We want our own arc welding robot arm to sell to integrators and to fabrication shops that weld brackets, frames and seats in batches. Plan on 2,000 a year. It has six axes, reaches 1,440 mm to the wrist centre, and carries 6 kg at the flange on top of its torch, so that a seam tracker doesn't push people up a size. What they complain about most is the torch cable: it swings, catches on the jigs and drags the torch off the seam. I want nothing hanging loose forward of the elbow. The wire should come back to the same spot within 0.1 mm. The turn axis needs 150 degrees each way, the three big axes at least 180 degrees a second and the wrist axes 360. Keep it under 160 kg with feeder and torch, so a small hoist can place it.

It bolts to our usual plinth, four M16 on a 260 mm square, and runs from our present cabinet: 200 V three-phase, 1.5 kW average. The torch is a bought one, 350 A at 60 % duty, 40 mm across the body with a 28 mm cable. Torch mounts want a 62 mm spigot, with eight M4 and a 4 mm pin hole on a 56 mm circle. The welding set's cable plugs in to EN 60974-12, 13 mm pin, 70 mm2. Expect spatter, fume and grinding dust over two shifts.

Nothing may drop when the power goes. If the controller loses one of the three big axes, the arm has to stop without wrecking a casting. A fitter on site must be able to change a motor or a wrist cable and find zero again with hand tools. We have turning, milling, grinding, gear cutting, sheet metal, welding and paint in house, and regular suppliers for castings, forgings, mouldings, extrusions, heat treatment and drives.

# The design

**The torch cable decides the wrist**

I start with the cable, because it is the complaint. Laid outside, 100 mm off the wrist's bend axis, its path changes by 0.1 × 3.93 = 0.39 m over the 225 degrees of bend I want. That slack would hang among the jigs. So the cable runs along the roll axis, between two prongs and out through the flange. The roll axis has a clear 50 mm. A plastic sleeve in the flange narrows this to 42, which leaves the 28 mm cable 7 mm all round.

The wrist is 123 mm across its cheeks, so beside a 50 mm channel each side has 36.5 mm. A 100 W servomotor is 40 mm square and 108 long, and can't sit there. Both wrist motors therefore lie across the root of the fork, and a toothed belt in each prong brings the drive forward. The right belt turns a flat 50:1 strain wave unit, 30 mm thick, in the right cheek. The left one drives a bevel pair on the bend axis, a transfer shaft beside the cable and a spur gear round it. Bending also turns this second train, which the controller must correct.

The feeder sits on the elbow casing, in line with the roll axis, to keep the torch cable short. Its body is at welding voltage, so it stands on a 5 mm phenolic plate with bushed screws.

**Links and reach**

The shoulder is 155 mm ahead of the turn axis, the lower arm is 614 long, and the wrist centre lies 640 forward of the elbow and 200 above it. Stretched, that is 155 + 614 + √(640² + 200²) = 1,440 mm.

A forked lower arm would have to span the shoulder's reducer and motor, 326 mm in line. I put a single arm on the right instead. The 57 kg it carries, itself and the load included, then has its centre less than 104 mm beside the reducer's seat: under 59 N m of tilt from its weight, which goes into the reducer's own angular bearings. The arm is a hollow box, and the hose for the upper axes runs inside it.

Lower arm, elbow casing, upper arm and wrist body are A356. In iron with the same walls the lower arm would gain about 12 kg, or 12 × 9.81 × 0.3 = 35 N m at the shoulder, more than its motor can spare. Base and head stay near the turn axis, so they can be ductile iron, which also yields round a stop before it cracks.

**Torque, joint by joint**

I take the 6 kg as centred at the flange face. Link masses are estimates until the first castings are weighed.

- Shoulder: about 432 N m at full stretch, of which the load makes 6 × 9.81 × 1.38 = 81. An 850 W motor gives 5.4 N m at 1,500 rpm; × 105 × 0.8 = 454. The reducer is rated at 412 and the drive peaks at 1,030.
- Elbow: 23 kg, all taken at 0.67 m, is 151 N m, and the 20 kg casing, less than 0.2 m off, adds under 40. A 450 W motor through 108:1 is rated at 240.
- Turn: only acceleration. With an estimated 65 kg m² at full stretch, the 740 N m peak reaches 230 degrees a second in 65 × 4.0 / 740 = 0.35 s.
- Roll: the load makes 6 × 9.81 × 0.1 = 5.9 N m with the wrist bent square. Torch, wrist, the arm's own imbalance and seal drag add about 10.7. That is 16.6 in all. The drive is rated at 17.5, only 5 % more, which estimates can't vouch for: imbalance and drag must be measured before release, and the ratio raised unless they leave a tenth to spare.
- Bend: about 11 N m asked, before the torch cable's stiffness, against 17 rated.
- Twist: the load hung 40 mm off the axis asks 2.4 N m. I hold this drive to 5, for the sake of the transfer shaft's small bearings.

Nine M10 screws at 30 kN on a 46 mm radius hold the shoulder's carrier by friction: 0.15 × 9 × 30,000 × 0.046 = 1,860 N m against the 1,030 peak. The diamond pin beside them only clocks the joint.

**Play at the wire**

The roll gear has a 60 mm pitch radius. Its teeth and the pinion's are each cut 0.06 mm thin, so the pair has 0.12 mm of play, or 0.002 rad. The contact tip can stand 0.41 m off the roll axis, where that becomes 0.8 mm, eight times the target. I split the pinion and wind its halves apart with four springs, worth about 18 N m at the roll axis. That is only 8 % over the estimated 16.6 asked there, so the springs must be matched to the measured torque. The twist gear is split in the same way, with 3.8 N m. The bevels are lapped as a pair and shimmed.

**When an axis overruns**

Each big axis has one 42CrMo4 pin that serves both ends of travel, 1 degree beyond the controller's limits. The shoulder's is 20 mm thick at a radius of 112. Peak torque puts 1,030 / 0.112 = 9.2 kN on it, 32 mm above its seat, and so 294 N m and about 376 MPa at the root: it stays straight. At a flow stress of 900 MPa it bends at about 1,180 N m, which limits the blow to 37 kN. A fitter then pulls it by its M6 thread. A polyurethane bush takes slow touches.

**Cables past the turning joint**

The turn motor stands on the axis, so the centre is taken. Four trunks lie in rolling loops in the ring-shaped well round the reducer's pedestal, held by a rubber grip in the base and a split clamp in the head. The welding trunk has 70 mm2: 350 × √0.6 = 271 A effective, or 3.9 A/mm2. From the head it climbs outside the lower arm, in two saddle clamps, to the feeder. The power and encoder sockets differ in size, so they can't be swapped.

**Making it**

At 2,000 a year the large links are worth patterns and dies. Base, head and elbow casing are sand cast; lower arm, upper arm, wrist body and connector box are gravity die cast, with sand cores where they are hollow, except for the open box. That asks for draft, mostly 1 to 1.5 degrees, and about 2 mm of stock on milled seats. The lower arm's two reducer seats are bored in one set-up, so that the axes stay parallel. The three large covers are pressure die cast in A380 with 2.5 mm walls. The spur gears are 16MnCr5, hobbed and case hardened, with ground seats. Flat lids and motor plates are laser-cut. Motors, reducers, belts, bevels, bearings, seals, feeder and torch are bought.

**Assembly and service**

The head goes onto the base with its reducers and motors fitted, then the lower arm, then the elbow, built on the bench. The wrist is built into the fork before the upper arm is bolted on from behind. The roll drive leaves backward as a unit, since its 77.5 mm pinion passes the 80 mm bore. The two wrist cables coil round a guide tube and have plugs at both ends. Notched plates mark zero at shoulder and elbow, and a 4 mm pin through the right prong sets the bend; turn, roll and twist have slots for a 4 mm key.

**Check against the brief**

- Reach: met, 1,440 mm.
- Payload: missed on continuous rating. At full stretch the shoulder asks 5 % more than its reducer's 412 N m, though far less than its peak. That serves for short spells only, so before release the shoulder's reducer must become a size larger and its ratio higher, until reducer and motor each bear a tenth more than the estimated 432 N m, or 475; wider seats, the stop pin's place and added weight have to be worked out. The roll's rating isn't shown either, until its torque is measured. A load centred well ahead of the flange must be lighter.
- Cable: met for the route; how far it bows at full bend is to be tested. Round the elbow itself the hose, the elbow motor's leads and the welding cable's loop stay outside.
- 0.1 mm: to be tested.
- Turn: met, 170 degrees each way against 150. The welding trunk rolls at a radius of 58 mm there, under four times its own 16, so its life is to be tested; if the cable falls short, the well must be made higher for a wider loop.
- Speed: the main axes meet it, at 200 or more against 180. The wrist is set for 430 and above, but roll then needs 5,730 rpm, so the small motors are ordered for 6,000; to be tested.
- Mass: met at an estimated 137 kg against 160. Harness, grease, the larger reducer and the thicker rims may add some kilograms, so the first robot is to be weighed.
- Plinth, torch mount and welding plug: met, with four M16 on a 260 mm square; a 62 mm spigot, eight M4 and a 4 mm pin on a 56 mm circle, and a 40 mm torch clamp; and a 13 mm pin for 70 mm2.
- Supply: 200 V met. The motors' ratings add up to 2,050 W, so the 1.5 kW average is to be measured on a real cycle.
- Dust, fume and spatter over two shifts: to be tested.
- Power loss: each axis has a brake on its motor; the shoulder's must hold at least 432 / 105 = 4.1 N m. That is the bare load, so the motor is ordered with a brake of twice as much, 8.2. To be tested.
- Overrun: to be tested. Renewing the turn's pin means taking the robot off its plinth and lifting the head, since the screws that hold it go in from under the base.
- Service: missed for the shoulder's and elbow's motors, since nothing holds the arm meanwhile. For the rest the means are provided, and are to be tried with a fitter. Shoulder and elbow lose their brakes with their motors, and the arm could then fall on the fitter. Before release it needs a bolt-on strut that first locks whichever of the two joints is opened; its size and fixing have to be worked out. Bend and roll lose theirs too, so the torch must hang straight down before either motor is opened.

Two more weak spots. The rims of the lower arm's hose windows see an estimated 55 MPa in hard turns, against about 63 that the cast skin bears for good, so I want strain gauges there. A crack there could drop the arm, which needs a margin of 1.5. With 63 / 55 = 1.15 that is missed, so before release the rims must be thickened until they see at most 63 / 1.5 = 42 MPa, at some cost in weight; how thick they become, and what room that leaves the hose, has to be worked out. The head's turn reducer housing, the wall of the elbow's bulge, the base and, least, the upper arm may hold shrinkage voids, and the first castings should be X-rayed.

The model doesn't have the changes due before release yet: it still shows the 412 N m shoulder reducer at 105:1 and the thinner window rims, and it lacks the strut.

design.py (build123d, millimetres) builds the pieces and their assembly, and ends with product, the parts list, where each made piece names the folder of its shop programs. Part 1 of 5:

FILE: design.py
"""Six-axis arc welding robot with a hollow upper arm and wrist: 6 kg, 1,440 mm reach.

Each link is drawn at its zero position, about its own joint: x forward, y to the robot's left, z up.
Turned pieces and bought units are drawn about z.
"""

import math
from bisect import bisect
from collections import namedtuple
from functools import cache, wraps
from itertools import accumulate

from build123d import *


# ---------------------------------------------------------------- axes
SHOULDER_X, SHOULDER_Z, LOWER_ARM, ELBOW_RISE, UPPER_ARM, FLANGE_X = 155, 450, 614, 200, 640, 100
POSE = {"turn": 0, "shoulder": -26, "elbow": -4, "roll": 0, "bend": 90, "twist": 0}  # forward and downward count plus
TRAVEL = {"turn": (-170, 170), "shoulder": (-90, 155), "elbow": (-150, 85), "roll": (-150, 150), "bend": (-90, 135), "twist": (-210, 210)}
OVERRUN = 1  # the stops of the first three axes lie so far beyond the controller's limits
BORE = 50

# ---------------------------------------------------------------- shop sizes
DRAFT, STOCK, LEAD_IN, PLAY, PRESS = 1.5, 2, 0.5, 0.04, 0.01
PITCH = {2.5: 0.45, 3: 0.5, 4: 0.7, 5: 0.8, 6: 1, 8: 1.25, 10: 1.5, 12: 1.5, 16: 2, 20: 1.5, 25: 1.5}
CLEARANCE = {2.5: 2.9, 3: 3.4, 4: 4.5, 5: 5.5, 6: 6.6, 8: 9, 10: 11, 16: 18}
CAP_HEAD = {2.5: (4.5, 2), 3: (5.5, 2.5), 4: (7, 3), 5: (8.5, 4), 6: (10, 5), 8: (13, 6), 10: (16, 8), 16: (24, 14)}  # ISO 4762: head, key
MILL_POINT, JIG_POINT = 0.18, 0.3  # a drill's point, in diameters
PLUG_PITCH, O_RING_CORD = 1, 2  # grease plugs are M10 x 1 and M6
COUNTERBORE = {3: 6, 4: 8, 5: 10, 6: 11, 8: 17, 10: 21}  # the last two take a washer
WASHER = {6: (6.4, 12, 1.6), 8: (8.4, 16, 1.6), 10: (10.5, 20, 2)}  # ISO 7089
CLAMP_GAP, REAM_STOCK, REAM_ROOM = 0.2, 0.3, 1  # a piece that clamps a bearing's ring stands clear of all else; a reamed hole is drilled smaller and deeper
# A stop pin stays straight under its drive's peak torque. In an overrun at full speed it bends at 1,180 N m (elbow: 600), which limits the blow to 37 kN (23),
# and is then pulled and renewed: 460 J bend the turn's by 22 degrees, 300 J the shoulder's by 15, and 90 J the elbow's by 9.
Stop = namedtuple("Stop", "d seat lever body neck")  # lever: from the seat's mouth to the cast dog that meets the pin
MAIN_PIN, ELBOW_PIN, PIN_PRESS = Stop(20, 40, 32, 37, 14), Stop(16, 36, 26, 31, 10), 0.03
PAD_LENGTH, PAD_PROUD, PAD_STRETCH, PULL_THREAD = 12, 1, 0.6, 6  # a polyurethane bush on the pin's neck takes a slow touch; beyond that the dog bears on steel
INDEX_SLOT, DIMPLE = (10, 4), (3, 1.5)  # at an axis' zero a key 4 wide lies in a slot on each side of its seam

# ---------------------------------------------------------------- bought drives
Cycloid = namedtuple("Cycloid", "d pilot bolt_circle bolt carrier carrier_circle carrier_bolt gear_room dowel")
MAIN_REDUCER = Cycloid(159, 136, 147, 6, 118, 92, 10, 114, (8, 20))
ELBOW_REDUCER = Cycloid(133, 113, 123, 5, 94, 72, 8, 94, (6, 16))
CASE_BOLTS, CARRIER_BOLTS, MAIN_RATIO, ELBOW_RATIO = 16, 9, 105, 108
CASE_PILOT, CASE_FLANGE, CASE_NOSE, CARRIER_FACE, CARRIER_PILOT, O_RING_AT = 18, 20, 28, 36, 4, 8  # from the case's seat
DIAMOND_LAND, DIAMOND_WAIST = 0.25, 0.7  # the pilot centres each carrier, and a diamond pin clocks it; the width of its lands and across its relief, in diameters
MOTOR_TO_SEAT, GEAR_ROOM_DEPTH = 56, 32
INPUT_SEAL, INPUT_SEAL_AT = (30, 45, 7), 9  # below the motor's face
GROOVE_DEPTH, GROOVE_W = 1.5, 2.8  # the O-rings are squeezed by a quarter
Servo = namedtuple("Servo", "flange pilot bolt_circle bolt plate stator brake length cap")
LARGE_MOTOR = Servo(130, 110, 145, 8, 14, 128, 180, 234, 98)  # 850 W
MEDIUM_MOTOR = Servo(100, 95, 115, 6, 12, 92, 132, 172, 84)  # 450 W
SMALL_MOTOR = Servo(40, 30, 46, 4, 5, 52, 88, 108, 36)  # 100 W
MAIN_SHAFT, MAIN_SHAFT_LENGTH, MAIN_KEY, MOTOR_PILOT, PLUG_THREAD, PLUG_D, PLUG_LENGTH = 19, 25, 6, 4, 20, 24, 26
SMALL_SHAFT, SMALL_SHOULDER, SMALL_SHAFT_LENGTH, KEY, KEY_LENGTH, KEY_SEAT = 8, 12, 20, 2, 6, 1.2  # DIN 6885 keys
WAVE_D, WAVE_LENGTH, WAVE_STEP, WAVE_CIRCLE, WAVE_OUT, WAVE_OUT_CIRCLE, WAVE_HOLE, WAVE_HUB, WAVE_RATIO = 70, 30, 25, 64, 48, 36, 20, (2, 12), 50
WAVE_FLOOR, TIE_SCREW = (0.5, 4), (3, 55)  # the bend's generator has a tapped floor in its hub, for a screw through the hollow shaft

# ---------------------------------------------------------------- base
PLATE, PLATE_T, ANCHOR_SQUARE, ANCHOR_Z, ANCHOR_LENGTH, ANCHOR_WASHER = 300, 22, 260, 20, 40, (17, 30, 3)
ANCHORS = [(x * ANCHOR_SQUARE / 2, y * ANCHOR_SQUARE / 2) for x in (-1, 1) for y in (-1, 1)]
LOCATING_HOLES = {16: [(100, 132), (100, -132)], 12: [(-102, 130)]}
DRUM_D, DRUM_H, DRUM_ROOM, BASE_FLOOR, DRUM_BLEND = 292, 149, 268, 26, 12
SOLE_RELIEF, BASE_DRAINS, HEAD_DRAINS, DRAIN_D = (232, 4), [(x, y) for x in (-48, 48) for y in (-84, 84)], [(-24, 102), (40, 100), (106, 30), (106, -30)], 7
TURN_SEAT_Z = 140
PEDESTAL_Z, PEDESTAL_D, PEDESTAL_WEB, PEDESTAL_BLEND = TURN_SEAT_Z - CARRIER_FACE, 138, 16, 12
TURN_STOP_R, TURN_STOP_Z, TURN_INDEX = 126, 134, (144, 152)  # the pin stands in a lug inside the drum, at the back; the index slots of drum and skirt
PIN_LUG, PIN_RELIEF = (-150, -109, -34, 34), (-140, -100, -22, 22)  # that lug, and the room in the rim for the pin to bend
GREASE_WAY, GREASE_BRIDGE, GREASE_SUMP = (140, 96), 22, (60, 9)  # angle and height of the turn's grease inlet, which crosses the well inside the loops' bight to a sump under the reducer
BOX_FRONT, BOX_BACK, BOX_W, BOX_H, BOX_Z, BOX_WALL = -178, -240, 252, 122, 67, 5
DUCT_W, DUCT_H, DUCT_BOLTS = 84, 70, [(y, z) for y in (-55, 55) for z in (-38, 38)]
PANEL_T, PANEL_SCREWS = 4, [(y, z) for y in (-119, -40, 40, 119) for z in (-54, 54)]
Socket = namedtuple("Socket", "at length body cut screws pin pitch grid")
POWER_SOCKET = Socket((-84, 0), 113, 93, (35, 82), (32, 103), 2.5, (7, 9.5), (4, 8))  # bulkhead housing 16 B with 32 contacts and earth
SIGNAL_SOCKET = Socket((-30, 0), 93, 72, (35, 60), (32, 83), 1.6, (4.6, 7.5), (6, 7))  # 10 B with 42 contacts, so that neither plug fits the other's socket
SOCKETS = (POWER_SOCKET, SIGNAL_SOCKET)
SOCKET_SCREWS = [(s.at[0] + a * s.screws[0] / 2, s.at[1] + b * s.screws[1] / 2) for s in SOCKETS for a in (-1, 1) for b in (-1, 1)]
Inlet = namedtuple("Inlet", "at thread back")  # it has a flat, a shoulder behind the plate and a nut in front of it; its lead starts so far behind the plate
INLETS = WELDING_INLET, FEEDER_INLET, GAS_INLET = Inlet((22, -22), 25, 26), Inlet((22, 14), 20, 16), Inlet((22, 41), 12, 14)
INLET_FLAT, WELDING_PIN = 1, 13  # the pin of a welding cable coupling to EN 60974-12, for 70 mm2
BOARD_AT, BATTERY_AT, BATTERY_SCREWS = (78, 22), (78, -26), [(-31, 0), (31, 0)]
EARTH_AT = (-92, -22)  # on the connector box's floor
TRUNKS = {"power": 16, "signal": 10, "welding": 16, "feeder": 10}  # the cables through the turn axis
FEEDER_LEAD, GAS_TUBE = 6, 6  # the feeder's trunk parts into these at each end
GLAND_THREAD, NUT_ACROSS = 20, {25: 33, 20: 27, 12: 17}
GRIP_T, GRIP_SQUEEZE, GRIP_LEDGE, GRIP_SLIT = 8, 0.5, 4, 0.15  # a slit rubber grip, trapped by the connector box, holds the standing end of their loops
RISER_X, RISER_Z, RISER_T, RISER_W, RISER_JAW, RISER_TAIL = -100, 190, 15, 110, 16, (-156, 56)  # a split clamp, screwed to the head, holds the moving end
RISER_SCREWS, RISER_BAR_SCREWS = [(-148, y) for y in (-20, 20)], [(y, RISER_T / 2) for y in (-48, 48)]
LINER_WALL, LINER_SQUEEZE = 2, 0.3  # the closed clamp squeezes each trunk's rubber liner by that much on each face, a quarter of its wall
DUCT_HOLES, RISER_HOLES = [(-22, -17), (-18, 15), WELDING_INLET.at, (22, 19)], [(RISER_X, y) for y in (-31.5, -9.5, 31.5, 9.5)]
LOOP_R, LOOP_Z, LOOP_BEND, LOOP_ANGLE, LOOP_SAG = 96, 93, (58, 45), 46, 18  # the loops lie in two nested pairs round the pedestal, and sag before they rise to the clamp
BOARD, BOARD_SCREWS, BOARD_SPACER = (64, 44, 1.6), [(y, z) for y in (-27, 27) for z in (-17, 17)], 8

# ---------------------------------------------------------------- turning head
SKIRT_Z, FLOOR_Z, HEAD_WALL, BULKHEAD_X, TURN_BOSS_D = 151, TURN_SEAT_Z + MOTOR_TO_SEAT, 9, -70, 172
TURN_PLUG = (59, 0)  # the grease that has risen through the reducer leaves beside the turn motor
SKIRT_ROOM, DOG_W, DOG_HOLLOW = 281, 40, 15  # the dog for the turn's stop pin runs from the reducer's housing to the skirt
SHOULDER_MOTOR_Y, RING_D, RING_STEP = -48, 190, (184, -94)
SHOULDER_SEAT_Y = SHOULDER_MOTOR_Y - MOTOR_TO_SEAT
# rows: z, x from and to, y from and to, fullness (left, right), parting
HEAD_ROWS = [(144, -151, 151, -151, 151, 2, 0), (200, -148, 157, -152, 152, 2, 0), (240, -120, 169, -147, 153, (2, 2.2), 0), (270, -86, 181, -126, 152, (2.1, 2.5), 0),
             (308, -30, 196, -109, 148, (2.3, 3.2), 0), (350, 34, 215, -101, 136, (2.6, 4.2), 0), (400, 66, 236, -98, 120, (3, 5.5), 0), (450, 72, 245, -96, 108, (3, 6), 0)]
COWL_EDGE = [(-66, 268, 12), (46, 268, 130), (160, 338, 150), (290, 384, 10), (290, 590, 10), (-66, 590, 10)]  # corners: x, z, radius
COWL_BLEND = 30
DECK_Z, DECK_UNDER, DECK_EDGE, DECK_T = 240, 180, -128, 3
DECK_PLAN = [(-20, -128, 10), (-20, 128, 10), (-200, 128, 60), (-252, 0, 200), (-200, -128, 60)]
DECK_SCREWS = [(-138, -119), (-186, -108), (-214, -62), (-228, 0), (-214, 62), (-186, 108), (-138, 119)]
JUNCTION, JUNCTION_Y, PORT, PORT_W = [(-124, 196, 10), (-56, 196, 10), (-56, 294, 14), (-118, 294, 24)], 150, (-90, 246), 54
SHIPPING_PAD, SHIPPING_PAD_Y, SHIPPING_HOLES = (-12, 218), 158, [(x, z) for x in (-24, 24) for z in (-22, 22)]
WELDING_OUTLET, WELDING_GROMMET = (-101, -8, 273), (22, 8)
DECK_CLAMP, CLAMP_SCREWS, CLINCH_NUT = (-163, -84), [(-18, 0), (18, 0)], (6.4, 8.7)
HOSE_OPENING = [(-16, 270, 23), (22, 274, 23)]
RING_PLUG_Y, STOP_LUG, STOP_LUG_Y = -76, (40, 110, 200, 238), 172
RING_MARK = (100, -88, 570.5)  # the shoulder's zero mark, on the ring's lug
SHOULDER_STOP, ELBOW_STOP, SHOULDER_STOP_Y, ELBOW_STOP_Y = (112, 201), (90, 55), -93, -47  # each pin's radius and angle from upright, and the mouth of its seat
EAR_T, EAR_TOP, EAR_FOOT = 22, 12, 50  # the lower arm's ears that meet them

# ---------------------------------------------------------------- lower arm
ELBOW_MOTOR_Y, ARM_WALL, HUB_RELIEF = 4, 8, (48, 10)
ELBOW_SEAT_Y = ELBOW_MOTOR_Y - MOTOR_TO_SEAT
Hub = namedtuple("Hub", "z d inner parting outer seat web reducer")
LOW_HUB = Hub(0, 186, -112, -128, -168, SHOULDER_SEAT_Y, 16, MAIN_REDUCER)
TOP_HUB = Hub(LOWER_ARM, 154, -60, -76, -112, ELBOW_SEAT_Y, 13, ELBOW_REDUCER)
ARM_ROWS = [(0, -84, 84, -158, -117, 5, -128), (60, -92, 74, -166, -117, 5, -128), (100, -97, 53, -175, -118, 5, -130), (150, -100, 22, -189, -121, 5, -138), (205, -101, 0, -199, -124, 5, -146),
            (300, -100, -13, -200, -121, 5, -146), (390, -98, -15, -193, -111, 5, -136), (460, -92, -9, -177, -95, 5, -118), (530, -79, 26, -136, -74, 5, -85),
            (570, -72, 50, -114, -66, 5, -76), (614, -68, 68, -104, -65, 5, -76)]
HOOD, HOOD_Y, HOOD_FOOT = [(-97, 208, 18), (-19, 208, 18), (-20, 320, 200), (-24, 464, 18), (-87, 464, 18), (-95, 390, 200)], -222, -152  # it spans the hose on the outer side
RECESS_D, RECESSES = 48, [(-52, 244), (-52, 404)]
EQUIPMENT_HOLES = [(-22, 216), (-22, 280), (-30, 292), (-30, 314), (-22, 326), (-90, 258), (-80, 274), (-80, 296), (-90, 306), (-80, 318)]
ZERO_MARKS, MARK_PLATE, MARK_SCREWS = [(-60, -110, 122), (-46, -76, 502)], (16, 32, 1.5), [(0, -10), (0, 10)]
MARK_BLOCK, HUB_BAND = (-18, 28, -24, 24), (195, 46, 110)  # round each mark; a raised band on the lower hub's front: diameter, angles from and to
ARM_CLAMPS = [(-52, HOOD_Y - 3, 240), (-55, HOOD_Y - 3, 440)]
LOW_WINDOW_Y = -150  # the floor of the hose's trough
LOW_WINDOW, TOP_WINDOW = [(-12, 112, 20), (-42, 178, 20)], [(-50, 490, 22), (-38, 526, 20)]  # arcs: x, z, radius; the slots leave the arm its corners and a bridge below the hood

# ---------------------------------------------------------------- elbow casing and roll drive
BARREL_D, BARREL_ROOM, BARREL_BACK, BARREL_FRONT, ROLL_SEAM = 158, 138, 72, 228, 238
NECK = [(0, 0, 71), (26, -16, 66), (188, 146, 36), (128, 170, 34), (66, 104, -26)]
NECK_RIGHT, NECK_LEFT, NECK_WALL, ELBOW_HUB_D = 46, 50, 7, 148
NECK_PAD = [(115, 40, 3), (172, 112, 3), (115, 108, 3)]  # a low three-cornered pad on its left face
BARREL_LUG, BARREL_LUG_Y = [(106, 270, 12), (122, 270, 12), (112, 289, 9)], 16
SHELF_Z, SHELF_BOLTS = 80, [(x, y) for x in (-48, -12) for y in (-22, 22)]
ROUND_COVER, ROUND_COVER_D, ROUND_COVER_CIRCLE, ROUND_COVER_Y, LID_T = (104, 48), 70, 58, 52, 2.5
ROLL_MODULE, ROLL_GEAR_TEETH, ROLL_PINION_TEETH, ROLL_MESH_X, ROLL_FACE = 1.25, 96, 60, 190, 12
ROLL_DRIVE_Y = -ROLL_MODULE * (ROLL_GEAR_TEETH + ROLL_PINION_TEETH) / 2
ROLL_REDUCER_X = ROLL_MESH_X - WAVE_LENGTH
ROLL_MOTOR_X = ROLL_REDUCER_X + WAVE_HUB[0] - SMALL_SHOULDER
BULGE_Y, BULGE_LOW, BULGE_HIGH, BULGE_FRONT, BULGE_EDGE = -157, -60, 74, 222, 30
MOUNT_SEAT_X, MOUNT_WALL, MOUNT_PILOT, MOUNT_D, MOUNT_FLANGE, MOUNT_CIRCLE = 140, 12, 80, 100, 8, 90
MOTOR_SEAL, MOUNT_RING_AT, MOUNT_BOSS = (12, 22, 5), 5, (12, 5)  # a lip seal on the shaft, an O-ring on the pilot and blind threads keep the grease from the roll motor
ROLL_BEARING, ROLL_SEAL, ROLL_CIRCLE, RETAINER_CIRCLE, ROLL_SPIGOT = (110, 136, 16), (120, 132, 7), 73, 147, 58
ROLL_BEARING_X, ROLL_GEAR_WEB, ROLL_DOWEL, ROLL_DOWEL_AT = 214, (196, 208), (6, 12), (0, -48)
GEAR_SEAL, SEAL_SLEEVE_BORE, SEAL_SLEEVE_BACK = (90, 100, 7), 86, 141  # it closes the gears' grease room, in the wall that carries the motor's mount
RETAINER_DIMPLES, PRONG_DIMPLES = (32, 40, 48, 56), (-8, 2, 12, 22)  # angles of the two rows of small holes on the left side
Split = namedtuple("Split", "teeth hub circle pocket corner wire spring fitted coils pin")  # a split gear, with four springs and a stop pin
ROLL_SPLIT, SPLIT_WASHER, STOP_PIN_PLAY = Split(ROLL_PINION_TEETH, 46, 58.4, (15, 8, 3.2), 1.6, 1.2, 6, 11.5, 6, (3, 10)), (54, 1.5), 0.5
ROLL_PLUGS = [(-94, 184), (-120, 218)]  # grease in and out for the roll gears
CASING_MARKS = [(-39.5, y, -96) for y in (-42, -10)]  # the elbow's zero marks, on a lug under the hub
ROLL_GEAR_SEAT = ROLL_BEARING[0] + 0.08
LEAD_HOLE, LEAD_SLOT = (0, ROLL_CIRCLE / 2), (30, 13, 6.5)  # a wrist motor's plug passes through this slot beside both of the wrist's cables
ROLL_SCREW_STEP, GEAR_SCREW_ANGLE = 38, 104  # the screws on that circle leave room for it
TUBE_D, TUBE_FIT, TUBE_BACK, TUBE_SEAL = 60, 56, 44, (60, 72, 7)
REAR_COVER = [(0, 0, BARREL_D / 2), (BULGE_Y + BULGE_EDGE, BULGE_HIGH - BULGE_EDGE, BULGE_EDGE), (BULGE_Y + BULGE_EDGE, BULGE_LOW + BULGE_EDGE, BULGE_EDGE), (-62, -80, -20)]
REAR_COVER_DEPTH, REAR_SCREWS = 17, [(70, 30), (70, -30), (0, -80), (10, 80), (-75, 80), (-150, 68), (-150, -54)]
HOSE_INLET, HOSE_INLET_Z, HOSE_D = (98, -104), 122, 32
GROMMETS, GROMMET_AT, GROMMET_Y = ((32, 14), (25, 14)), (80, 102), (18, -16)  # for the elbow motor's leads and the feeder's; each hole passes a plug beside the other lead
HOSE_GROMMET, MOTOR_LEADS = (HOSE_D + 4, 6.5), ((8, -4), (6, 5))  # the elbow motor's two leads, with their heights in the grommet
GROMMET_SQUEEZE, GROMMET_LIP = 0.3, (HOSE_D + 8, 2.5)  # hole and lead each squeeze a grommet by that much; the hose's has a lip on both sides of the wall
SMALL_LEADS, WRIST_CABLES = (6, 5), (8, 7)  # power with brake, and encoder: each small motor's leads, and the cables through the roll axis
LEAD_PLUG_LENGTH, POWER_PLUG, WRIST_POWER_PLUG, LEAD_PLUG, WRIST_SIGNAL_PLUG = 34, (14, 11), (27, 11), 12, 15
ROLL_LEAD_PLUGS, COIL_PLUGS = [(92, -134, 188), (74, -134, 188)], [(78, -68, 186), (104, -68, 186)]  # behind the rear cover
HATCH_PLUGS, COIL_R = [(-355.5, 23, 42), (-370, 23, 42)], 44  # bend and twist: the power plugs lie on edge at the upper arm's left hatch, the encoders' at its right
BRACKET_T, BRACKET_X, BRACKET_W, BRACKET_LIP, BRACKET_CORNER, BRACKET_GLAND_Z, GLAND_PLAY = 4, (-186, 4), 80, 48, 6, 28, 0.5
INSULATOR_X, INSULATOR_W, INSULATOR_T, BUSH_HOLE, BUSH_FLANGE = (-146, -58), 76, 5, 9, (16, 3)  # they keep the live feeder off the arm
FEEDER_MOTOR_SCREWS, FEEDER_MOTOR_FLANGE = [(x, y) for x in (-25, 25) for y in (-25, 25)], 5
FEEDER_AT, FEEDER_D, FEEDER_BOLTS = (-88, 146), 112, [(x, y) for x in (-126, -78) for y in (-20, 20)]
FEEDER_CAP_Y, TERMINAL_AT, LUG = -42, (-36, 198), (19, 4, 42)  # the welding trunk's lug is screwed to a boss, level with the gear case's cap: its palm's width and thickness, and its length
FEEDER_FRONT, FEEDER_PLUG_AT, FEEDER_GAS_AT = -10, (30, 137), (9, 137)
FEEDER_PLUG, GAS_FITTING = (16, 18, 22), (10, 12, 16)  # thread, width, length

# ---------------------------------------------------------------- upper arm
ROOT_X, ROOT_WALL = ROLL_SEAM + 1 - UPPER_ARM, 14
GAP_Y, PRONG_FLOOR, PRONG_Y, COVER_DEPTH, PRONG_WALL, COVER_WALL, BRIDGE_X = 63, 69, 84, 12, 5, 2.5, -214
PRONG_NOSE, PRONG_TAIL = (0, 0, 53), [(-20, 49, 0), (-250, 93, 300), (-393, 93, 24), (-393, 0, 22), (-272, 10, 160), (-20, -49, 0)]
THROAT = [(ROOT_X - 4, -92, 3), (ROOT_X + 16, -92, 3), (-324, 0, 70), (-262, 20, 4), (-262, 84, 4), (ROOT_X - 4, 92, 3)]
COVER_SCREWS = [(40, 36), (44, -32), (-75, 70), (-160, 90), (-240, 100), (-325, 100), (-400, 72), (-396, 6), (-300, 0), (-170, -20), (-62, -44)]
COVER_VENT = (41, -10)  # a vent screw in the left cover's nose, as seen from that side
GROOVE_FLANK, GROOVE_SPREAD, GROOVE_TIP = 2.98, 2.93, 0.5  # the S4.5M tooth form: the flanks' radius, how far apart their centres lie on the pitch line, the tips' radius
GROOVE_ROOT = 1.05  # one arc, for a cutter of 2
BELT_PITCH, BELT_W, BELT_BACK, BELT_CORD, PULLEY_W, MOTOR_TEETH, BEND_TEETH, TWIST_TEETH = 4.5, 6, 1, 0.38, 8, 16, 24, 52
BEND_MOTOR, TWIST_MOTOR, WRIST_MOTOR_Y, MOTOR_PLATE = (-305.5, 55), (-256, 55), 66, (72, 40, 4)  # belts of 711 and 679.5
PLATE_SCREWS, PULLEY_FLANGE = [(x, z) for x in (-30, 30) for z in (-12, 12)], (27, 1)
BEND_FLANGE, TWIST_FLANGE, PULLEY_SHIM = 39, 78, (8.1, 10.5, 1)  # every pulley lies between two flanges; a shim keeps the inner one off the bearing's outer ring
PULLEY_Y = WRIST_MOTOR_Y + SMALL_SHOULDER + PULLEY_FLANGE[1]
PIVOT_BEARING, SMALL_BEARING, PIVOT_SEATS, HUB_CIRCLE, HUB_Y, TRUNNION_CIRCLE = (55, 72, 9), (8, 16, 5), (65, 72), 58, 71, 47

# ---------------------------------------------------------------- wrist and torch
CHEEK_D, CHEEK_Y, WRIST_D, WRIST_BACK, WRIST_FACE, HOUSING_FRONT = 84, 61.5, 116, 32, 72, 88
BEND_REDUCER_Y = CHEEK_Y + 1 - WAVE_LENGTH
HOUSING_PILOT, HOUSING_CIRCLE, WRIST_FLOOR, BEVEL_ROOM = 90, 100, 38, 39
SUMP_Y, SUMP_AT, SUMP_SCREWS = 44, (53, -63), [(-13, 0), (13, 0)]
WRIST_PLUG_X, WRIST_TOP, WRIST_BOTTOM = 48, 65, -77  # grease in at the top, out under the sump
WRIST_MARKS = [(63, 0, 63.5), (53, 50, 42)]  # zero marks, on the top lug and on a pad on the left
CHEEK_PORTS, PORT_ANGLES, PORT_R, BEND_INDEX = (-30.5, 40), (120, 240), 42, (44, 0)  # grease in and out for the bend reducer and the bevels; the hole for the bend's setting pin
NOSE_SEAL, NOSE_SEAL_X, NOSE_BORE, FLAT = (BORE, 58, 4), 35, BORE - 2, (1, 17)  # the flat of the transfer shaft: deep, up to x
TWIST_MODULE, TWIST_GEAR_TEETH, TRANSFER_TEETH, BEVEL_GEAR_TEETH, BEVEL_PINION_TEETH, TWIST_MESH_X, TWIST_FACE = 0.8, 97, 17, 40, 16, 41, 9
TRANSFER_Y, TRANSFER_SEATS, SET_SCREW_X, KEEPER_SCREW = TWIST_MODULE * (TWIST_GEAR_TEETH + TRANSFER_TEETH) / 2, (22, 33), 13, (37.8, 7.8)
TWIST_BEARING, TWIST_SEAL, TWIST_SEATS, TWIST_SEAL_X, TWIST_GEAR_CIRCLE, TWIST_GEAR_WEB = (60, 78, 10), (65, 78, 6), (52, 64), 81, 55, (44, 48)
TWIST_GEAR_SEAT, BEVEL_BACKLASH, BEVEL_SHIM = TWIST_BEARING[0] + 0.06, 0.02, (8.1, 10.5, 0.3)
TWIST_SPACER = (TWIST_BEARING[0] + 0.1, 65, TWIST_SEATS[1] - TWIST_SEATS[0] - TWIST_BEARING[2])
TWIST_SPLIT = Split(TWIST_GEAR_TEETH, 63, 68.8, (10, 4.1, 1.65), 1.1, 0.6, 3, 7.5, 8.5, (2.5, 8))
TOOL_SPIGOT, TOOL_CIRCLE, TOOL_DEPTH, TOOL_DOWEL = 62, 56, 6, (4, 10)
BORE_STEP, SLEEVE_BACK, SLEEVE_PLAY = (51, 54), 29, 0.2  # where the flange's bore widens, and the sleeve in it
ADAPTER_D, ADAPTER_FACE, ADAPTER_BORE = 100, 108, 42
ADAPTER_T = ADAPTER_FACE - FLANGE_X + TOOL_DEPTH - 1
BAR_W, BAR_Z, BAR_END, BAR_SCREWS = 26, (-46, -30), 234, [(-7, -38), (7, -38)]
BAR_DOWEL, BAR_DOWELS, TORCH_DOWEL, TORCH_DOWELS, TORCH_KEYWAY = (3, 10), [(0, -33), (0, -43)], (4, 20), [(180, 0), (228, 0)], 2.5
CLAMP_X, CLAMP_W, CLAMP_TOP, CLAMP_SLIT, CLAMP_BOLTS, PINCH_BOLTS = (174, 234), 50, 36, 3, (188, 220), [(188, 29), (220, 29)]
TORCH_D, NECK_D, NECK_START, NECK_STRAIGHT, NECK_RADIUS, NECK_ANGLE, NOZZLE_D, NOZZLE_LENGTH = 40, 16, 272, 14, 90, 26, 19, 72


# ================================================================ shapes of castings
SIDE = Plane.XZ  # side view: x, z; its normal points to the robot's right
UPRIGHT = Plane((0, 0, 0), x_dir=(0, 0, 1), z_dir=(0, 1, 0))  # for rows that rise along z and part across y
X, Y, Z = Vector(1, 0, 0), Vector(0, 1, 0), Vector(0, 0, 1)


def facing(way, x=0, y=0, z=0):
    """The plane through a point that looks along an axis. Its own x is the link's x, or y where it looks along x."""
    return Plane((x, y, z), x_dir=Y if way.X else X, z_dir=way)


def ring(circle, count, start=0):
    return [(circle / 2 * math.cos(a), circle / 2 * math.sin(a)) for a in (math.radians(start + 360 * k / count) for k in range(count))]


def clock(radius, angle):
    """A place in the side view, at an angle forward from upright."""
    return radius * math.sin(math.radians(angle)), radius * math.cos(math.radians(angle))


def rounded(corners):
    """The arcs that round a polygon's corners (x, y, radius), listed anticlockwise."""
    points, arcs = [Vector(x, y) for x, y, _ in corners], []
    for k, (_, _, r) in enumerate(corners):
        back, on = (points[k - 1] - points[k]).normalized(), (points[(k + 1) % len(points)] - points[k]).normalized()
        centre = points[k] + (back + on) * (r / back.cross(on).length)
        arcs.append((centre.X, centre.Y, math.copysign(r, on.cross(back).Z)))
    return arcs


def oblong(x0, x1, y0, y1, r):
    return rounded([(x0, y0, r), (x1, y0, r), (x1, y1, r), (x0, y1, r)])


def outline(arcs, inset=0.0):
    """A closed outline, anticlockwise round arcs (x, y, radius) that straight tangents join; a negative radius is hollow."""
    arcs = [(Vector(x, y), r - inset) for x, y, r in arcs]
    if len(arcs) == 1:
        return Wire.make_circle(arcs[0][1], Plane(arcs[0][0]))
    normals = []
    for (a, ra), (b, rb) in zip(arcs, arcs[1:] + arcs[:1]):
        normals.append(math.atan2((b - a).Y, (b - a).X) - math.acos((ra - rb) / (b - a).length))
    on = lambda k, angle: arcs[k][0] + Vector(math.cos(angle), math.sin(angle)) * arcs[k][1]
    edges = []
    for k, (before, after) in enumerate(zip(normals[-1:] + normals, normals)):
        turn = (after - before) % math.tau if arcs[k][1] > 0 else -((before - after) % math.tau)
        edges += [Edge.make_three_point_arc(on(k, before), on(k, before + turn / 2), on(k, after)), Edge.make_line(on(k, after), on((k + 1) % len(arcs), after))]
    return Wire(edges)


def slab(arcs, up, down=0, edge=0, at=SIDE, inset=0.0, draft=DRAFT):
    """An outline drawn up and down from its parting plane, with draft, its end edges rounded: edge, or (up, down)."""
    heights = [-down] * bool(down) + [0] + [up] * bool(up)
    solid = Solid.make_loft([Pos(0, 0, h) * outline(arcs, inset + abs(h) * math.tan(math.radians(draft))) for h in heights], ruled=True)
    for height, radius in zip((up, -down), edge if isinstance(edge, tuple) else (edge, edge)):
        if height and radius:
            solid = solid.fillet(radius, [e for e in solid.edges() if all(abs((e @ t).Z - height) < 1e-3 for t in (0.2, 0.8))])
    return at * solid


def peg(at, d, height, edge=0):
    """A round boss or pocket that stands on a plane, with draft."""
    return slab([(0, 0, d / 2)], height, edge=edge, at=at)


def rod(at, d, length):
    return Solid.make_cylinder(d / 2, length, at)


def block(x0, x1, y0, y1, z0, z1):
    return Solid.make_box(x1 - x0, y1 - y0, z1 - z0, Plane((x0, y0, z0)))


def blended(a, b, radius):
    """Two bodies joined, with a fillet along the line where they meet."""
    both = a.fuse(b)
    skins = [Shell(s.faces()) for s in (a, b)]
    seam = [e for e in both.edges() if all(s.distance_to(e @ t) < 1e-3 for s in skins for t in (0.3, 0.7))]
    return both.solid().fillet(radius, seam)


def section(x, y0, y1, z0, z1, n, mid, slope):
    """The outline across X at x: y0 to y1 wide at height mid, z0 to z1 high. n: 2 an ellipse, 6 nearly square. Both halves lean in by the draft."""
    y, half, edges = (y0 + y1) / 2, (y1 - y0) / 2, []
    for high, power in zip((z1 - mid, z0 - mid), n):
        lean = min(slope * abs(high), 0.6 * half)
        turns = [k * math.pi / 400 for k in range(401)]
        rise = [abs(math.sin(t)) ** (2 / power) if 0 < k < 400 else 0 for k, t in enumerate(turns)]
        fine = [Vector(x, y + (half - lean * r) * math.copysign(abs(math.cos(t)) ** (2 / power), math.cos(t)), mid + high * r) for t, r in zip(turns, rise)]
        run = [0, *accumulate((b - a).length for a, b in zip(fine, fine[1:]))]
        spots = [(bisect(run, s := run[-1] * k / 12) - 1, s) for k in range(1, 12)]
        points = [fine[0], *(fine[i] + (fine[i + 1] - fine[i]) * ((s - run[i]) / (run[i + 1] - run[i])) for i, s in spots), fine[-1]]
        ways = [Vector(0, -lean, way * high).normalized() * (run[-1] / 12) for way in (1, -1)]
        edges.append(Edge.make_spline(points, ways, parameters=list(range(13)), scale=False))
    return Wire(edges)


def even(rows, count=20):
    """Rows at even steps, on curves that pass through the given ones and never overshoot them."""
    flat = [(*r[:5], *(r[5] if isinstance(r[5], tuple) else (r[5], r[5])), r[6]) for r in rows]
    steps = [math.hypot(b[0] - a[0], max(abs(v - u) for u, v in zip(a[1:5], b[1:5]))) for a, b in zip(flat, flat[1:])]
    rates = [[(v - u) / h for u, v in zip(a, b)] for a, b, h in zip(flat, flat[1:], steps)]
    slopes = [rates[0], *([2 * p * q / (p + q) if p * q > 0 else 0 for p, q in zip(a, b)] for a, b in zip(rates, rates[1:])), rates[-1]]
    out = []
    for i in range(count):
        s, k = i * sum(steps) / (count - 1), 0
        while k < len(steps) - 1 and s > steps[k]:
            s, k = s - steps[k], k + 1
        t, h = s / steps[k], steps[k]
        r = [(1 + 2 * t) * (1 - t) ** 2 * a + t * (1 - t) ** 2 * h * p + t * t * (3 - 2 * t) * b + t * t * (t - 1) * h * q for a, b, p, q in zip(flat[k], flat[k + 1], slopes[k], slopes[k + 1])]
        out.append((*r[:5], (r[5], r[6]), r[7]))
    return out


def body(rows, wall=0.0):
    """A smooth upright solid through rows, with draft from its parting; with wall, the room inside it."""
    around = lambda table, k: (table[max(k - 1, 0)], table[min(k + 1, len(table) - 1)])
    slope = lambda table, k, i: (around(table, k)[1][i] - around(table, k)[0][i]) / (around(table, k)[1][0] - around(table, k)[0][0])
    rows = even(rows)
    rows = [(r[0], *(r[i] + wall * math.hypot(1, slope(rows, k, i)) * (1 if i % 2 else -1) for i in range(1, 5)), *r[5:]) for k, r in enumerate(rows)]
    steep = [min(math.hypot(1, max(abs(slope(rows, k, i)) for i in (1, 2))), 4) for k in range(len(rows))]
    return Solid.make_loft([UPRIGHT * section(*r, math.tan(math.radians(DRAFT)) * s) for r, s in zip(rows, steep)])


def round_edge(arcs, near, inset):
    """Places at a distance inside an outline, next to the points given, each with the way out."""
    wire, found = outline(arcs, inset), []
    for point in near:
        place = wire.closest_points(Vertex(*point, 0))[0]
        found.append((place, (outline(arcs).closest_points(Vertex(place))[0] - place).normalized()))
    return found


# ================================================================ machined features; each notes itself in the piece's list of cuts
Cut = namedtuple("Cut", "kind at spots sizes")
CUTS = []


def piece(make):
    """Builds a piece once, and hands it the list of its cuts."""

    @cache
    @wraps(make)
    def built(*args):
        CUTS.clear()
        part = make(*args)
        part.cuts = list(CUTS)
        return part

    return built


def places(at, spots=((0, 0),)):
    """Places on a plane; spots count along the link's own axes, from whichever side the plane is seen."""
    return [at.location * Pos(a, b * sum(at.y_dir)) for a, b in spots]


def shifted(spots, centre):
    return [(centre[0] + a, centre[1] + b) for a, b in spots]


def spun(profile):
    """A solid of revolution about z through points (diameter, z), or (diameter, z, chamfer)."""
    points = [Vector(d / 2, 0, z) for d, z in chamfered(profile)]
    return Solid.revolve(Face(Wire.make_polygon(points)), 360, Axis.Z)


def chamfered(profile):
    out = []
    for k, (d, z, *size) in enumerate(profile):
        for other in (profile[k - 1], profile[(k + 1) % len(profile)]) if size else ():
            step = Vector((other[0] - d) / 2, other[1] - z).normalized() * size[0]
            out.append((d + 2 * step.X, z + step.Y))
        out += [] if size else [(d, z)]
    return out


def remove(kind, at, spots, tool, **sizes):
    CUTS.append(Cut(kind, at, places(at, spots), sizes))
    add([place * tool for place in places(at, spots)], mode=Mode.SUBTRACT)


def turned(profile):
    """The turned blank."""
    CUTS.append(Cut("turn", Plane.XY, [], {"profile": chamfered(profile)}))
    with BuildSketch(Plane.XZ) as half:
        Polygon(*[(d / 2, z) for d, z in chamfered(profile)], align=None)
    revolve(half.sketch, Axis.Z)


def ring_groove(d, z):
    """An O-ring's groove, turned in a pilot."""
    floor, span = d - 2 * GROOVE_DEPTH, (z - GROOVE_W / 2, z + GROOVE_W / 2)
    CUTS.append(Cut("ring groove", Plane.XY, [], {"d": d, "floor": floor, "span": span}))
    add(spun([(floor, span[0]), (d, span[0]), (d, span[1]), (floor, span[1])]), mode=Mode.SUBTRACT)


def faced(at, a0, a1, b0, b1, over=6):
    """A flat face, milled over a rectangle."""
    remove("face", at, [((a0 + a1) / 2, (b0 + b1) / 2)], block((a0 - a1) / 2, (a1 - a0) / 2, (b0 - b1) / 2, (b1 - b0) / 2, 0, over), w=a1 - a0, h=b1 - b0, over=over)


def bored(at, d, depth, spots=((0, 0),), over=0, hole=0, fit=False):
    """A round seat, depth below the plane and over above it, round a hole that is there already; a fit is H7 and has a lead-in."""
    mouth = [(d, -LEAD_IN), (d + 2 * LEAD_IN, 0)] if fit and not over else [(d, over)]
    remove("bore", at, spots, spun([(0, -depth), (d, -depth), *mouth, (0, over)]), d=d, depth=depth, over=over, hole=hole, fit=fit)


def pocketed(at, w, h, r, depth, spots=((0, 0),), over=0):
    tool = Pos(0, 0, -depth) * Solid.extrude(Face(outline(oblong(-w / 2, w / 2, -h / 2, h / 2, r) if 2 * r < h else [(r - w / 2, 0, r), (w / 2 - r, 0, r)])), Z * (depth + over))
    remove("pocket", at, spots, tool, w=w, h=h, r=r, depth=depth, over=over)


def drilled(at, d, depth, spots=((0, 0),), over=0, ream=False, tip=MILL_POINT):
    pilot, deep = d - REAM_STOCK, depth + (REAM_ROOM if tip == MILL_POINT else 0.1)
    end = [(0, -deep - tip * pilot), (pilot, -deep), (pilot, -depth)] if ream else [(0, -depth - tip * d)]
    remove("drill", at, spots, spun([*end, (d, -depth), (d, over), (0, over)]), d=d, depth=depth, over=over, ream=ream)


def dowelled(at, dowel, spots, tip=MILL_POINT):
    """Reamed holes for one half of a dowel pin."""
    drilled(at, dowel[0], dowel[1] / 2 + LEAD_IN, spots, ream=True, tip=tip)


def index_slot(face, outward, radius, depth):
    """A slot in the rim of a face, on one side of the face's origin."""
    pocketed(Plane(face.origin + outward * radius, x_dir=outward, z_dir=face.z_dir), *INDEX_SLOT, INDEX_SLOT[1] / 2, depth, over=LEAD_IN)


def stop_seat(at, pin, over=3):
    """Spot face and seat for a stop pin."""
    bored(at, pin.d + (4 if over < 4 else 8), 0, over=over)
    bored(at, pin.d, pin.seat, fit=True)


def pin_boss(at, pin, d, over=0):
    """The metal round that seat."""
    return rod(at.offset(-pin.seat - 8), d, pin.seat + 8 + over)


def tapped(at, size, depth, spots=((0, 0),), over=0, drill=0, pitch=0, tip=MILL_POINT):
    """A metric thread, with the pitch listed for its size if none is given, depth long, in a hole drilled three pitches deeper, or as deep as given."""
    pitch = pitch or PITCH[size]
    core, deep = round(size - pitch, 1), drill or depth + 3 * pitch
    tool = spun([(0, -deep - tip * core), (core, -deep), (core, -depth), (size, -depth), (size, over), (0, over)])
    remove("tap", at, spots, tool, d=size, depth=depth, over=over, core=core, deep=deep, pitch=pitch)


def radial(centre, along, start, angle, radius):
    """The plane that looks outward from a round face about an axis, at an angle from the direction start."""
    out = start.rotate(Axis((0, 0, 0), along), angle)
    return Plane(Vector(centre) + out * radius, x_dir=along, z_dir=out)


def counterbored(at, size, sink, through, spots, over=0):
    """Holes for cap screws whose heads bear at sink below the plane."""
    drilled(at, CLEARANCE[size], sink + through + 0.1, spots, over)
    bored(at, COUNTERBORE[size], sink, spots, over, hole=CLEARANCE[size])


def flank(module, teeth, radius, backlash):
    """Half the angle that a 20 degree involute tooth fills at a radius."""
    base, involute = module * teeth / 2 * math.cos(math.radians(20)), lambda a: math.tan(a) - a
    return (math.pi / 2 - backlash / module) / teeth + involute(math.radians(20)) - involute(math.acos(min(base / radius, 1)))


def hobbed(module, teeth, z0, z1, backlash=0.06):
    """Involute teeth, the first on +x."""
    CUTS.append(Cut("hob", Plane.XY, [], {"module": module, "teeth": teeth, "from": z0, "to": z1, "backlash": backlash}))
    root, top = module * (teeth / 2 - 1.25), module * (teeth / 2 + 1) + 0.1
    start = max(root + 0.1, module * teeth / 2 * math.cos(math.radians(20)))
    on = lambda r, side: Vector(r, 0, z0).rotate(Axis.Z, side * math.degrees(math.pi / teeth - flank(module, teeth, max(r, start), backlash)))
    flanks = [Edge.make_three_point_arc(on(start, side), on((start + top) / 2, side), on(top, side)) for side in (1, -1)]
    gap = Wire([*flanks, *Wire.make_polygon([on(start, 1), on(root, 1), on(root, -1), on(start, -1)], close=False).edges(),
                *Wire.make_polygon([on(top, 1), Vector(top + 1, 0, z0), on(top, -1)], close=False).edges()])
    with PolarLocations(0, teeth, 180 / teeth):
        add(Solid.extrude(Face(gap), Z * (z1 - z0)), mode=Mode.SUBTRACT)

def groove_arcs(d):
    """One belt groove on +x, from the tip on its +y side to the other: each arc's start, end and centre."""
    flank_at, spread = Vector(d / 2 + BELT_CORD, -GROOVE_SPREAD / 2), GROOVE_FLANK + GROOVE_TIP
    root_at = Vector(flank_at.X - math.sqrt((GROOVE_FLANK - GROOVE_ROOT) ** 2 - flank_at.Y ** 2), 0)
    reach = d / 2 + 2 * PRESS - GROOVE_TIP  # the tip's arc runs out just above the turned rim
    tip_way = flank_at.normalized().rotate(Axis.Z, math.degrees(math.acos((reach ** 2 + flank_at.length ** 2 - spread ** 2) / (2 * reach * flank_at.length))))
    points = [tip_way * (reach + GROOVE_TIP), *(flank_at + (centre - flank_at).normalized() * GROOVE_FLANK for centre in (tip_way * reach, root_at))]
    both = lambda half, *middle: [*half, *middle, *(Vector(p.X, -p.Y) for p in half[::-1])]
    return list(zip(both(points), both(points)[1:], both([tip_way * reach, flank_at], root_at)))


def grooved(d, teeth, width):
    """The grooves for a toothed belt, in a rim that stands on z = 0."""
    arcs = groove_arcs(d)
    CUTS.append(Cut("grooves", facing(Z, z=width), places(facing(Z, z=width)), {"arcs": arcs, "count": teeth, "depth": width}))
    edges = [Edge.make_three_point_arc(a, centre + (a + b - centre * 2).normalized() * (a - centre).length, b) for a, b, centre in arcs]
    first, last = arcs[0][0], arcs[-1][1]
    with PolarLocations(0, teeth):
        add(Solid.extrude(Face(Wire([*edges, *Wire.make_polygon([last, last + X, first + X, first], close=False).edges()])), Z * width), mode=Mode.SUBTRACT)


def slit(at, width, length, depth):
    """A saw cut below a plane, from the edge at its origin, along its x."""
    remove("slit", at, [(0, 0)], block(-1, length + 1, -1, depth, -width, 0), width=width, length=length, depth=depth)


def keyway(shaft, key, z0, z1):
    """A DIN 6885 keyway on +x."""
    CUTS.append(Cut("broach", Plane.XY, [], {"w": key, "to": (shaft + key) / 2, "from": z0, "until": z1}))
    add(block(0, (shaft + key) / 2, -key / 2, key / 2, z0, z1), mode=Mode.SUBTRACT)


def plate(arcs, thickness, openings=(), slits=()):
    """A flat piece cut from sheet, with its openings, each a list of arcs, and its slits, each (x from, x to, y)."""
    CUTS.append(Cut("laser", Plane.XY, [], {"outline": arcs, "openings": list(openings), "slits": list(slits), "thickness": thickness}))
    extrude(Face(outline(arcs), [outline(o) for o in openings]), thickness, dir=Z)
    for *span, y in slits:
        add(block(*sorted(span), y - GRIP_SLIT / 2, y + GRIP_SLIT / 2, 0, thickness), mode=Mode.SUBTRACT)


def holes(d, spots):
    return [[(a, b, d / 2)] for a, b in spots]


def threads(part):
    """The tapped holes of a piece."""
    return [{"male": False, "d": c.sizes["d"], "pitch": c.sizes["pitch"], "from": list(p.position), "to": list((p * Pos(0, 0, -c.sizes["depth"])).position)}
            for c in part.cuts if c.kind == "tap" for p in c.spots]


# ================================================================ base
def reducer_seat(at, reducer):
    """Pilot and bolt circle for a cycloidal reducer's case."""
    bored(at, reducer.pilot, CASE_PILOT + 1, hole=reducer.pilot - 8, fit=True)
    tapped(at, reducer.bolt, 2 * reducer.bolt + 5, ring(reducer.bolt_circle, CASE_BOLTS, 180 / CASE_BOLTS))


def reducer_room(at, reducer):
    """The cored room for the case's pilot and the crank gears; at is the case's seat."""
    return Solid.make_cone(reducer.pilot / 2 - 3, reducer.pilot / 2 - 1.5, CASE_PILOT + 14, at.offset(1 - CASE_PILOT)).fuse(
        peg(facing(-at.z_dir, *at.offset(2 - CASE_PILOT).origin), reducer.gear_room, GEAR_ROOM_DEPTH - CASE_PILOT + 2, edge=3), rod(at.offset(-MOTOR_TO_SEAT - 10), INPUT_SEAL[0] + 2, 60))


def motor_seat(at, motor):
    """Pilot, seal seat and four threads for a servomotor."""
    bored(at, motor.pilot, MOTOR_PILOT + 1, hole=INPUT_SEAL[0], fit=True)
    bored(at.offset(-MOTOR_PILOT - 1), INPUT_SEAL[1], INPUT_SEAL_AT + INPUT_SEAL[2] - MOTOR_PILOT - 1, hole=INPUT_SEAL[0], fit=True)
    tapped(at, motor.bolt, 2 * motor.bolt + 3, ring(motor.bolt_circle, 4, 45))


def carrier_holes(reducer):
    return ring(reducer.carrier_circle, CARRIER_BOLTS)


def carrier_dowel(reducer):
    return [(-reducer.carrier_circle / 2, 0)]


DUCT = oblong(-DUCT_W / 2, DUCT_W / 2, -DUCT_H / 2, DUCT_H / 2, 12)
TURN_STOP, GREASE_INLET = facing(Z, -TURN_STOP_R, 0, TURN_STOP_Z), radial((0, 0, GREASE_WAY[1]), Z, X, GREASE_WAY[0], DRUM_D / 2 - 2.5)


@cache
def base_skin():
    floor = Plane.XY.offset(-STOCK)
    foot = slab(oblong(-PLATE / 2, PLATE / 2, -PLATE / 2, PLATE / 2, 18), PLATE_T + STOCK, edge=4, at=floor)
    drum = slab([(0, 0, DRUM_D / 2)], DRUM_H + 2 * STOCK, at=floor, draft=1.2)
    duct = slab(oblong(BOX_FRONT - 4, -100, -70, 70, 5), BOX_Z + BOX_H / 2 - 4, edge=4, at=floor, draft=1.2)
    blend = blended(rod(floor.offset(4), DRUM_D + 60, PLATE_T - 2.2), rod(floor.offset(8), DRUM_D - 2, 60), DRUM_BLEND)
    corners = slab(oblong(-PLATE / 2, PLATE / 2, -PLATE / 2, PLATE / 2, 18), 44, at=floor, inset=2)
    lug = slab(oblong(*PIN_LUG, 8), DRUM_H + STOCK - BOX_Z, at=Plane.XY.offset(BOX_Z), inset=-2, draft=1.2)
    return foot.fuse(drum, duct, lug, blend & corners)


@cache
def base_rooms():
    """The well for the harness with its duct, and the hollow under the pedestal"""
    well = slab([(0, 0, DRUM_ROOM / 2 + 1)], 0, DRUM_H + 25 - BASE_FLOOR, edge=8, at=Plane.XY.offset(DRUM_H + 25), draft=0.5)
    pedestal = slab([(0, 0, PEDESTAL_D / 2 + 2)], PEDESTAL_Z + CARRIER_PILOT + STOCK, edge=3, at=Plane.XY, draft=1)
    duct = slab(DUCT, 90, at=facing(X, BOX_FRONT - 24, 0, BOX_Z), draft=0)
    under = slab([(0, 0, PEDESTAL_D / 2 - 6)], PEDESTAL_Z - PEDESTAL_WEB - STOCK + 20, edge=3, at=Plane.XY.offset(-20), draft=1.2)
    relief = peg(facing(Z, z=-20), SOLE_RELIEF[0], SOLE_RELIEF[1] + 20, edge=3)
    lug = slab(oblong(*PIN_LUG, 8), 0, TURN_STOP_Z + STOCK - BOX_Z - DUCT_H / 2, at=Plane.XY.offset(TURN_STOP_Z + STOCK), draft=0)
    bridge = slab(oblong(*[side * GREASE_BRIDGE / 2 for side in (-1, 1, -1, 1)], 8), 0, (DRUM_D - PEDESTAL_D) / 2 + 4, at=GREASE_INLET, draft=0)
    bend_room = slab(oblong(*PIN_RELIEF, 8), 24, at=Plane.XY.offset(TURN_STOP_Z + STOCK), draft=0)
    well = well.cut(pedestal).solid()
    foot = min(well.edges().filter_by(GeomType.CIRCLE).group_by(Axis.Z)[0], key=lambda edge: edge.radius)
    return well.fillet(PEDESTAL_BLEND, [foot]).fuse(duct, bend_room).cut(lug, pin_boss(TURN_STOP, MAIN_PIN, 32), bridge), under.fuse(relief)


@piece
def make_base():
    pedestal, rear = facing(Z, z=PEDESTAL_Z + CARRIER_PILOT), facing(-X, BOX_FRONT, 0, BOX_Z)
    with BuildPart() as base:
        add(base_skin())
        add(list(base_rooms()), mode=Mode.SUBTRACT)
        drilled(facing(Z, z=BASE_FLOOR), DRAIN_D, BASE_FLOOR - SOLE_RELIEF[1] + 1, BASE_DRAINS)
        faced(facing(-Z), BOX_FRONT - 8, PLATE / 2 + 4, -PLATE / 2 - 4, PLATE / 2 + 4, 3)
        bored(facing(-Z, z=PEDESTAL_Z - PEDESTAL_WEB), 114, 0, over=3)
        bored(facing(Z, z=DRUM_H), DRUM_D + 20, 0, over=3, hole=DRUM_ROOM - 8)
        stop_seat(TURN_STOP, MAIN_PIN)
        index_slot(facing(Z, z=DRUM_H), -Y, TURN_INDEX[0], 6)
        bored(pedestal, PEDESTAL_D + 6, 0, over=3)
        bored(pedestal, MAIN_REDUCER.carrier, CARRIER_PILOT, fit=True)
        bored(facing(Z, z=PEDESTAL_Z), *GREASE_SUMP)
        tapped(GREASE_INLET, 10, 12, over=1, drill=(DRUM_D - GREASE_SUMP[0]) / 2 + 3, pitch=PLUG_PITCH, tip=JIG_POINT)
        drilled(facing(Z, z=PEDESTAL_Z), CLEARANCE[10], PEDESTAL_WEB + 1, carrier_holes(MAIN_REDUCER))
        dowelled(facing(Z, z=PEDESTAL_Z), MAIN_REDUCER.dowel, carrier_dowel(MAIN_REDUCER))
        drilled(facing(-Z), CLEARANCE[16], PLATE_T + 1, ANCHORS)
        bored(facing(Z, z=ANCHOR_Z), 32, 0, ANCHORS, over=2, hole=CLEARANCE[16])
        for d, spots in LOCATING_HOLES.items():
            drilled(facing(-Z), d, PLATE_T + 2, spots, ream=True)
        faced(rear, -74, 74, -BOX_Z - 2, BOX_H / 2)
        pocketed(rear, DUCT_W + 2 * GRIP_LEDGE, DUCT_H + 2 * GRIP_LEDGE, 12 + GRIP_LEDGE, GRIP_T)
        tapped(rear, 6, 15, DUCT_BOLTS)
    return base.part


@piece
def make_duct_grip():
    """A rubber plate that is squeezed into its seat and round the four trunks, each of which is laid in through a slit"""
    with BuildPart() as rubber:
        plate([(a, b, r + GRIP_LEDGE + GRIP_SQUEEZE) for a, b, r in DUCT], GRIP_T, [[(*spot, d / 2 - GRIP_SQUEEZE)] for spot, d in zip(DUCT_HOLES, TRUNKS.values())],
              [(y, math.copysign(DUCT_W / 2 + GRIP_LEDGE + 2, y), z) for y, z in DUCT_HOLES])
    return rubber.part


@piece
def make_stop_pin(pin):
    """From its seat's mouth. The hole of its pulling thread runs right through, and vents the seat"""
    d, end = pin.d + PIN_PRESS, pin.body + PAD_LENGTH + 1
    half = (end + pin.seat) / 2 + 1
    with BuildPart() as stop:
        turned([(0, -pin.seat), (d, -pin.seat, 1), (d, pin.body, 0.3), (pin.neck, pin.body), (pin.neck, end, 0.7), (0, end)])
        tapped(facing(Z, z=end), PULL_THREAD, 2 * PULL_THREAD, drill=half)
        drilled(facing(-Z, z=-pin.seat), PULL_THREAD - PITCH[PULL_THREAD], half)
    return stop.part


BOX_MOUTH, BOX_FLOOR = facing(X, BOX_BACK - STOCK, 0, BOX_Z), facing(-X, BOX_FRONT - 7, 0, BOX_Z)


@cache
def connector_box_skin():
    return slab(oblong(-BOX_W / 2 - 1, BOX_W / 2 + 1, -BOX_H / 2 - 1, BOX_H / 2 + 1, 8), BOX_FRONT - BOX_BACK + 2 * STOCK, edge=4, at=BOX_MOUTH)


@cache
def connector_box_room():
    depth = BOX_FRONT - BOX_BACK + STOCK - 8
    room = slab(oblong(-BOX_W / 2 - 1, BOX_W / 2 + 1, -BOX_H / 2 - 1, BOX_H / 2 + 1, 14), depth + 1, edge=3, at=BOX_MOUTH.offset(-1), inset=BOX_WALL)
    ribs = [slab([(y, z, 7), (y * 1.06 if abs(y) > 100 else y, z * 1.14, 8)], 0, depth + 4, at=BOX_MOUTH.offset(depth + 2)) for y, z in PANEL_SCREWS]
    duct = slab(DUCT, 14, at=BOX_MOUTH.offset(depth - 1))
    return room.cut(*ribs).fuse(duct)


@piece
def make_connector_box():
    with BuildPart() as box:
        add(connector_box_skin())
        add(connector_box_room(), mode=Mode.SUBTRACT)
        faced(facing(X, BOX_FRONT, 0, BOX_Z), -BOX_W / 2 - 3, BOX_W / 2 + 3, -BOX_H / 2 - 3, BOX_H / 2 + 3, 3)
        drilled(facing(X, BOX_FRONT, 0, BOX_Z), CLEARANCE[6], 9, DUCT_BOLTS)
        faced(facing(-X, BOX_BACK, 0, BOX_Z), -BOX_W / 2 - 3, BOX_W / 2 + 3, -BOX_H / 2 - 3, BOX_H / 2 + 3, 3)
        bored(BOX_FLOOR, 13, 0, DUCT_BOLTS, over=2, hole=CLEARANCE[6])
        bored(BOX_FLOOR, 25, 0, [EARTH_AT], over=2)
        tapped(BOX_FLOOR, 5, 9, [EARTH_AT])
        tapped(facing(-X, BOX_BACK, 0, BOX_Z), 4, 10, PANEL_SCREWS)
    return box.part


def inlet_hole(inlet):
    """Round, with a flat that keeps the inlet from turning."""
    (y, z), r, corner = inlet.at, (inlet.thread + GLAND_PLAY) / 2, 1
    along = r - INLET_FLAT - corner
    aside = math.sqrt((r - corner + 0.1) ** 2 - along ** 2)
    return [(y, z, r), (y + along, z - aside, corner), (y + along, z + aside, corner)]


@piece
def make_connector_plate():
    with BuildPart() as panel:
        cutouts = [oblong(y - w / 2, y + w / 2, z - h / 2, z + h / 2, 3) for (y, z), (w, h) in ((s.at, s.cut) for s in SOCKETS)]
        plate(oblong(-BOX_W / 2, BOX_W / 2, -BOX_H / 2, BOX_H / 2, 7), PANEL_T, [*cutouts, *holes(CLEARANCE[4], PANEL_SCREWS), *map(inlet_hole, INLETS)])
        top = facing(Z, z=PANEL_T)
        tapped(top, 4, PANEL_T + 1.5, SOCKET_SCREWS)
        tapped(top, 3, PANEL_T + 1.5, shifted(BATTERY_SCREWS, BATTERY_AT) + shifted(BOARD_SCREWS, BOARD_AT))
    return panel.part


BOARD_OUTLINE, BOARD_HOLE = oblong(-BOARD[0] / 2, BOARD[0] / 2, -BOARD[1] / 2, BOARD[1] / 2, 2), 3.2


@piece
def make_battery_board():
    with BuildPart() as board:
        plate(BOARD_OUTLINE, BOARD[2], holes(BOARD_HOLE, BOARD_SCREWS))
    return board.part


# ================================================================ turning head
TURN_SEAT, SHOULDER_SEAT = facing(-Z, z=TURN_SEAT_Z), facing(-Y, SHOULDER_X, SHOULDER_SEAT_Y, SHOULDER_Z)
TURN_MOTOR, SHOULDER_MOTOR = facing(Z, z=FLOOR_Z), facing(Y, SHOULDER_X, SHOULDER_MOTOR_Y, SHOULDER_Z)
RING_TOP = facing(Z, SHOULDER_X, RING_PLUG_Y, SHOULDER_Z + RING_D / 2 + 3)
PORT_SCREWS = ring(PORT_W + 6, 4, 45)
SHOULDER_PAD = facing(-Y, SHOULDER_X + clock(*SHOULDER_STOP)[0], SHOULDER_STOP_Y, SHOULDER_Z + clock(*SHOULDER_STOP)[1])
RING_MARK_SEAT, WELDING_SEAT = Plane(RING_MARK, x_dir=-Y, z_dir=Z), facing(-Y, *WELDING_OUTLET)
RISER_SEAT = facing(Z, z=RISER_Z)


def shoulder_ring():
    d, y = RING_STEP
    return slab([(SHOULDER_X, SHOULDER_Z, RING_D / 2 + 2)], -y, edge=2).fuse(peg(facing(-Y, SHOULDER_X, y + 1, SHOULDER_Z), d, y + 1 - SHOULDER_SEAT_Y + STOCK, edge=3))


def riser_pad():
    """Takes the screws of the trunks' clamp"""
    return slab(oblong(RISER_TAIL[0] - 2, -SKIRT_ROOM / 2 - 0.5, RISER_Z - 22, RISER_Z + STOCK, 2), RISER_TAIL[1] / 2 + 2, RISER_TAIL[1] / 2 + 2, draft=1.2)
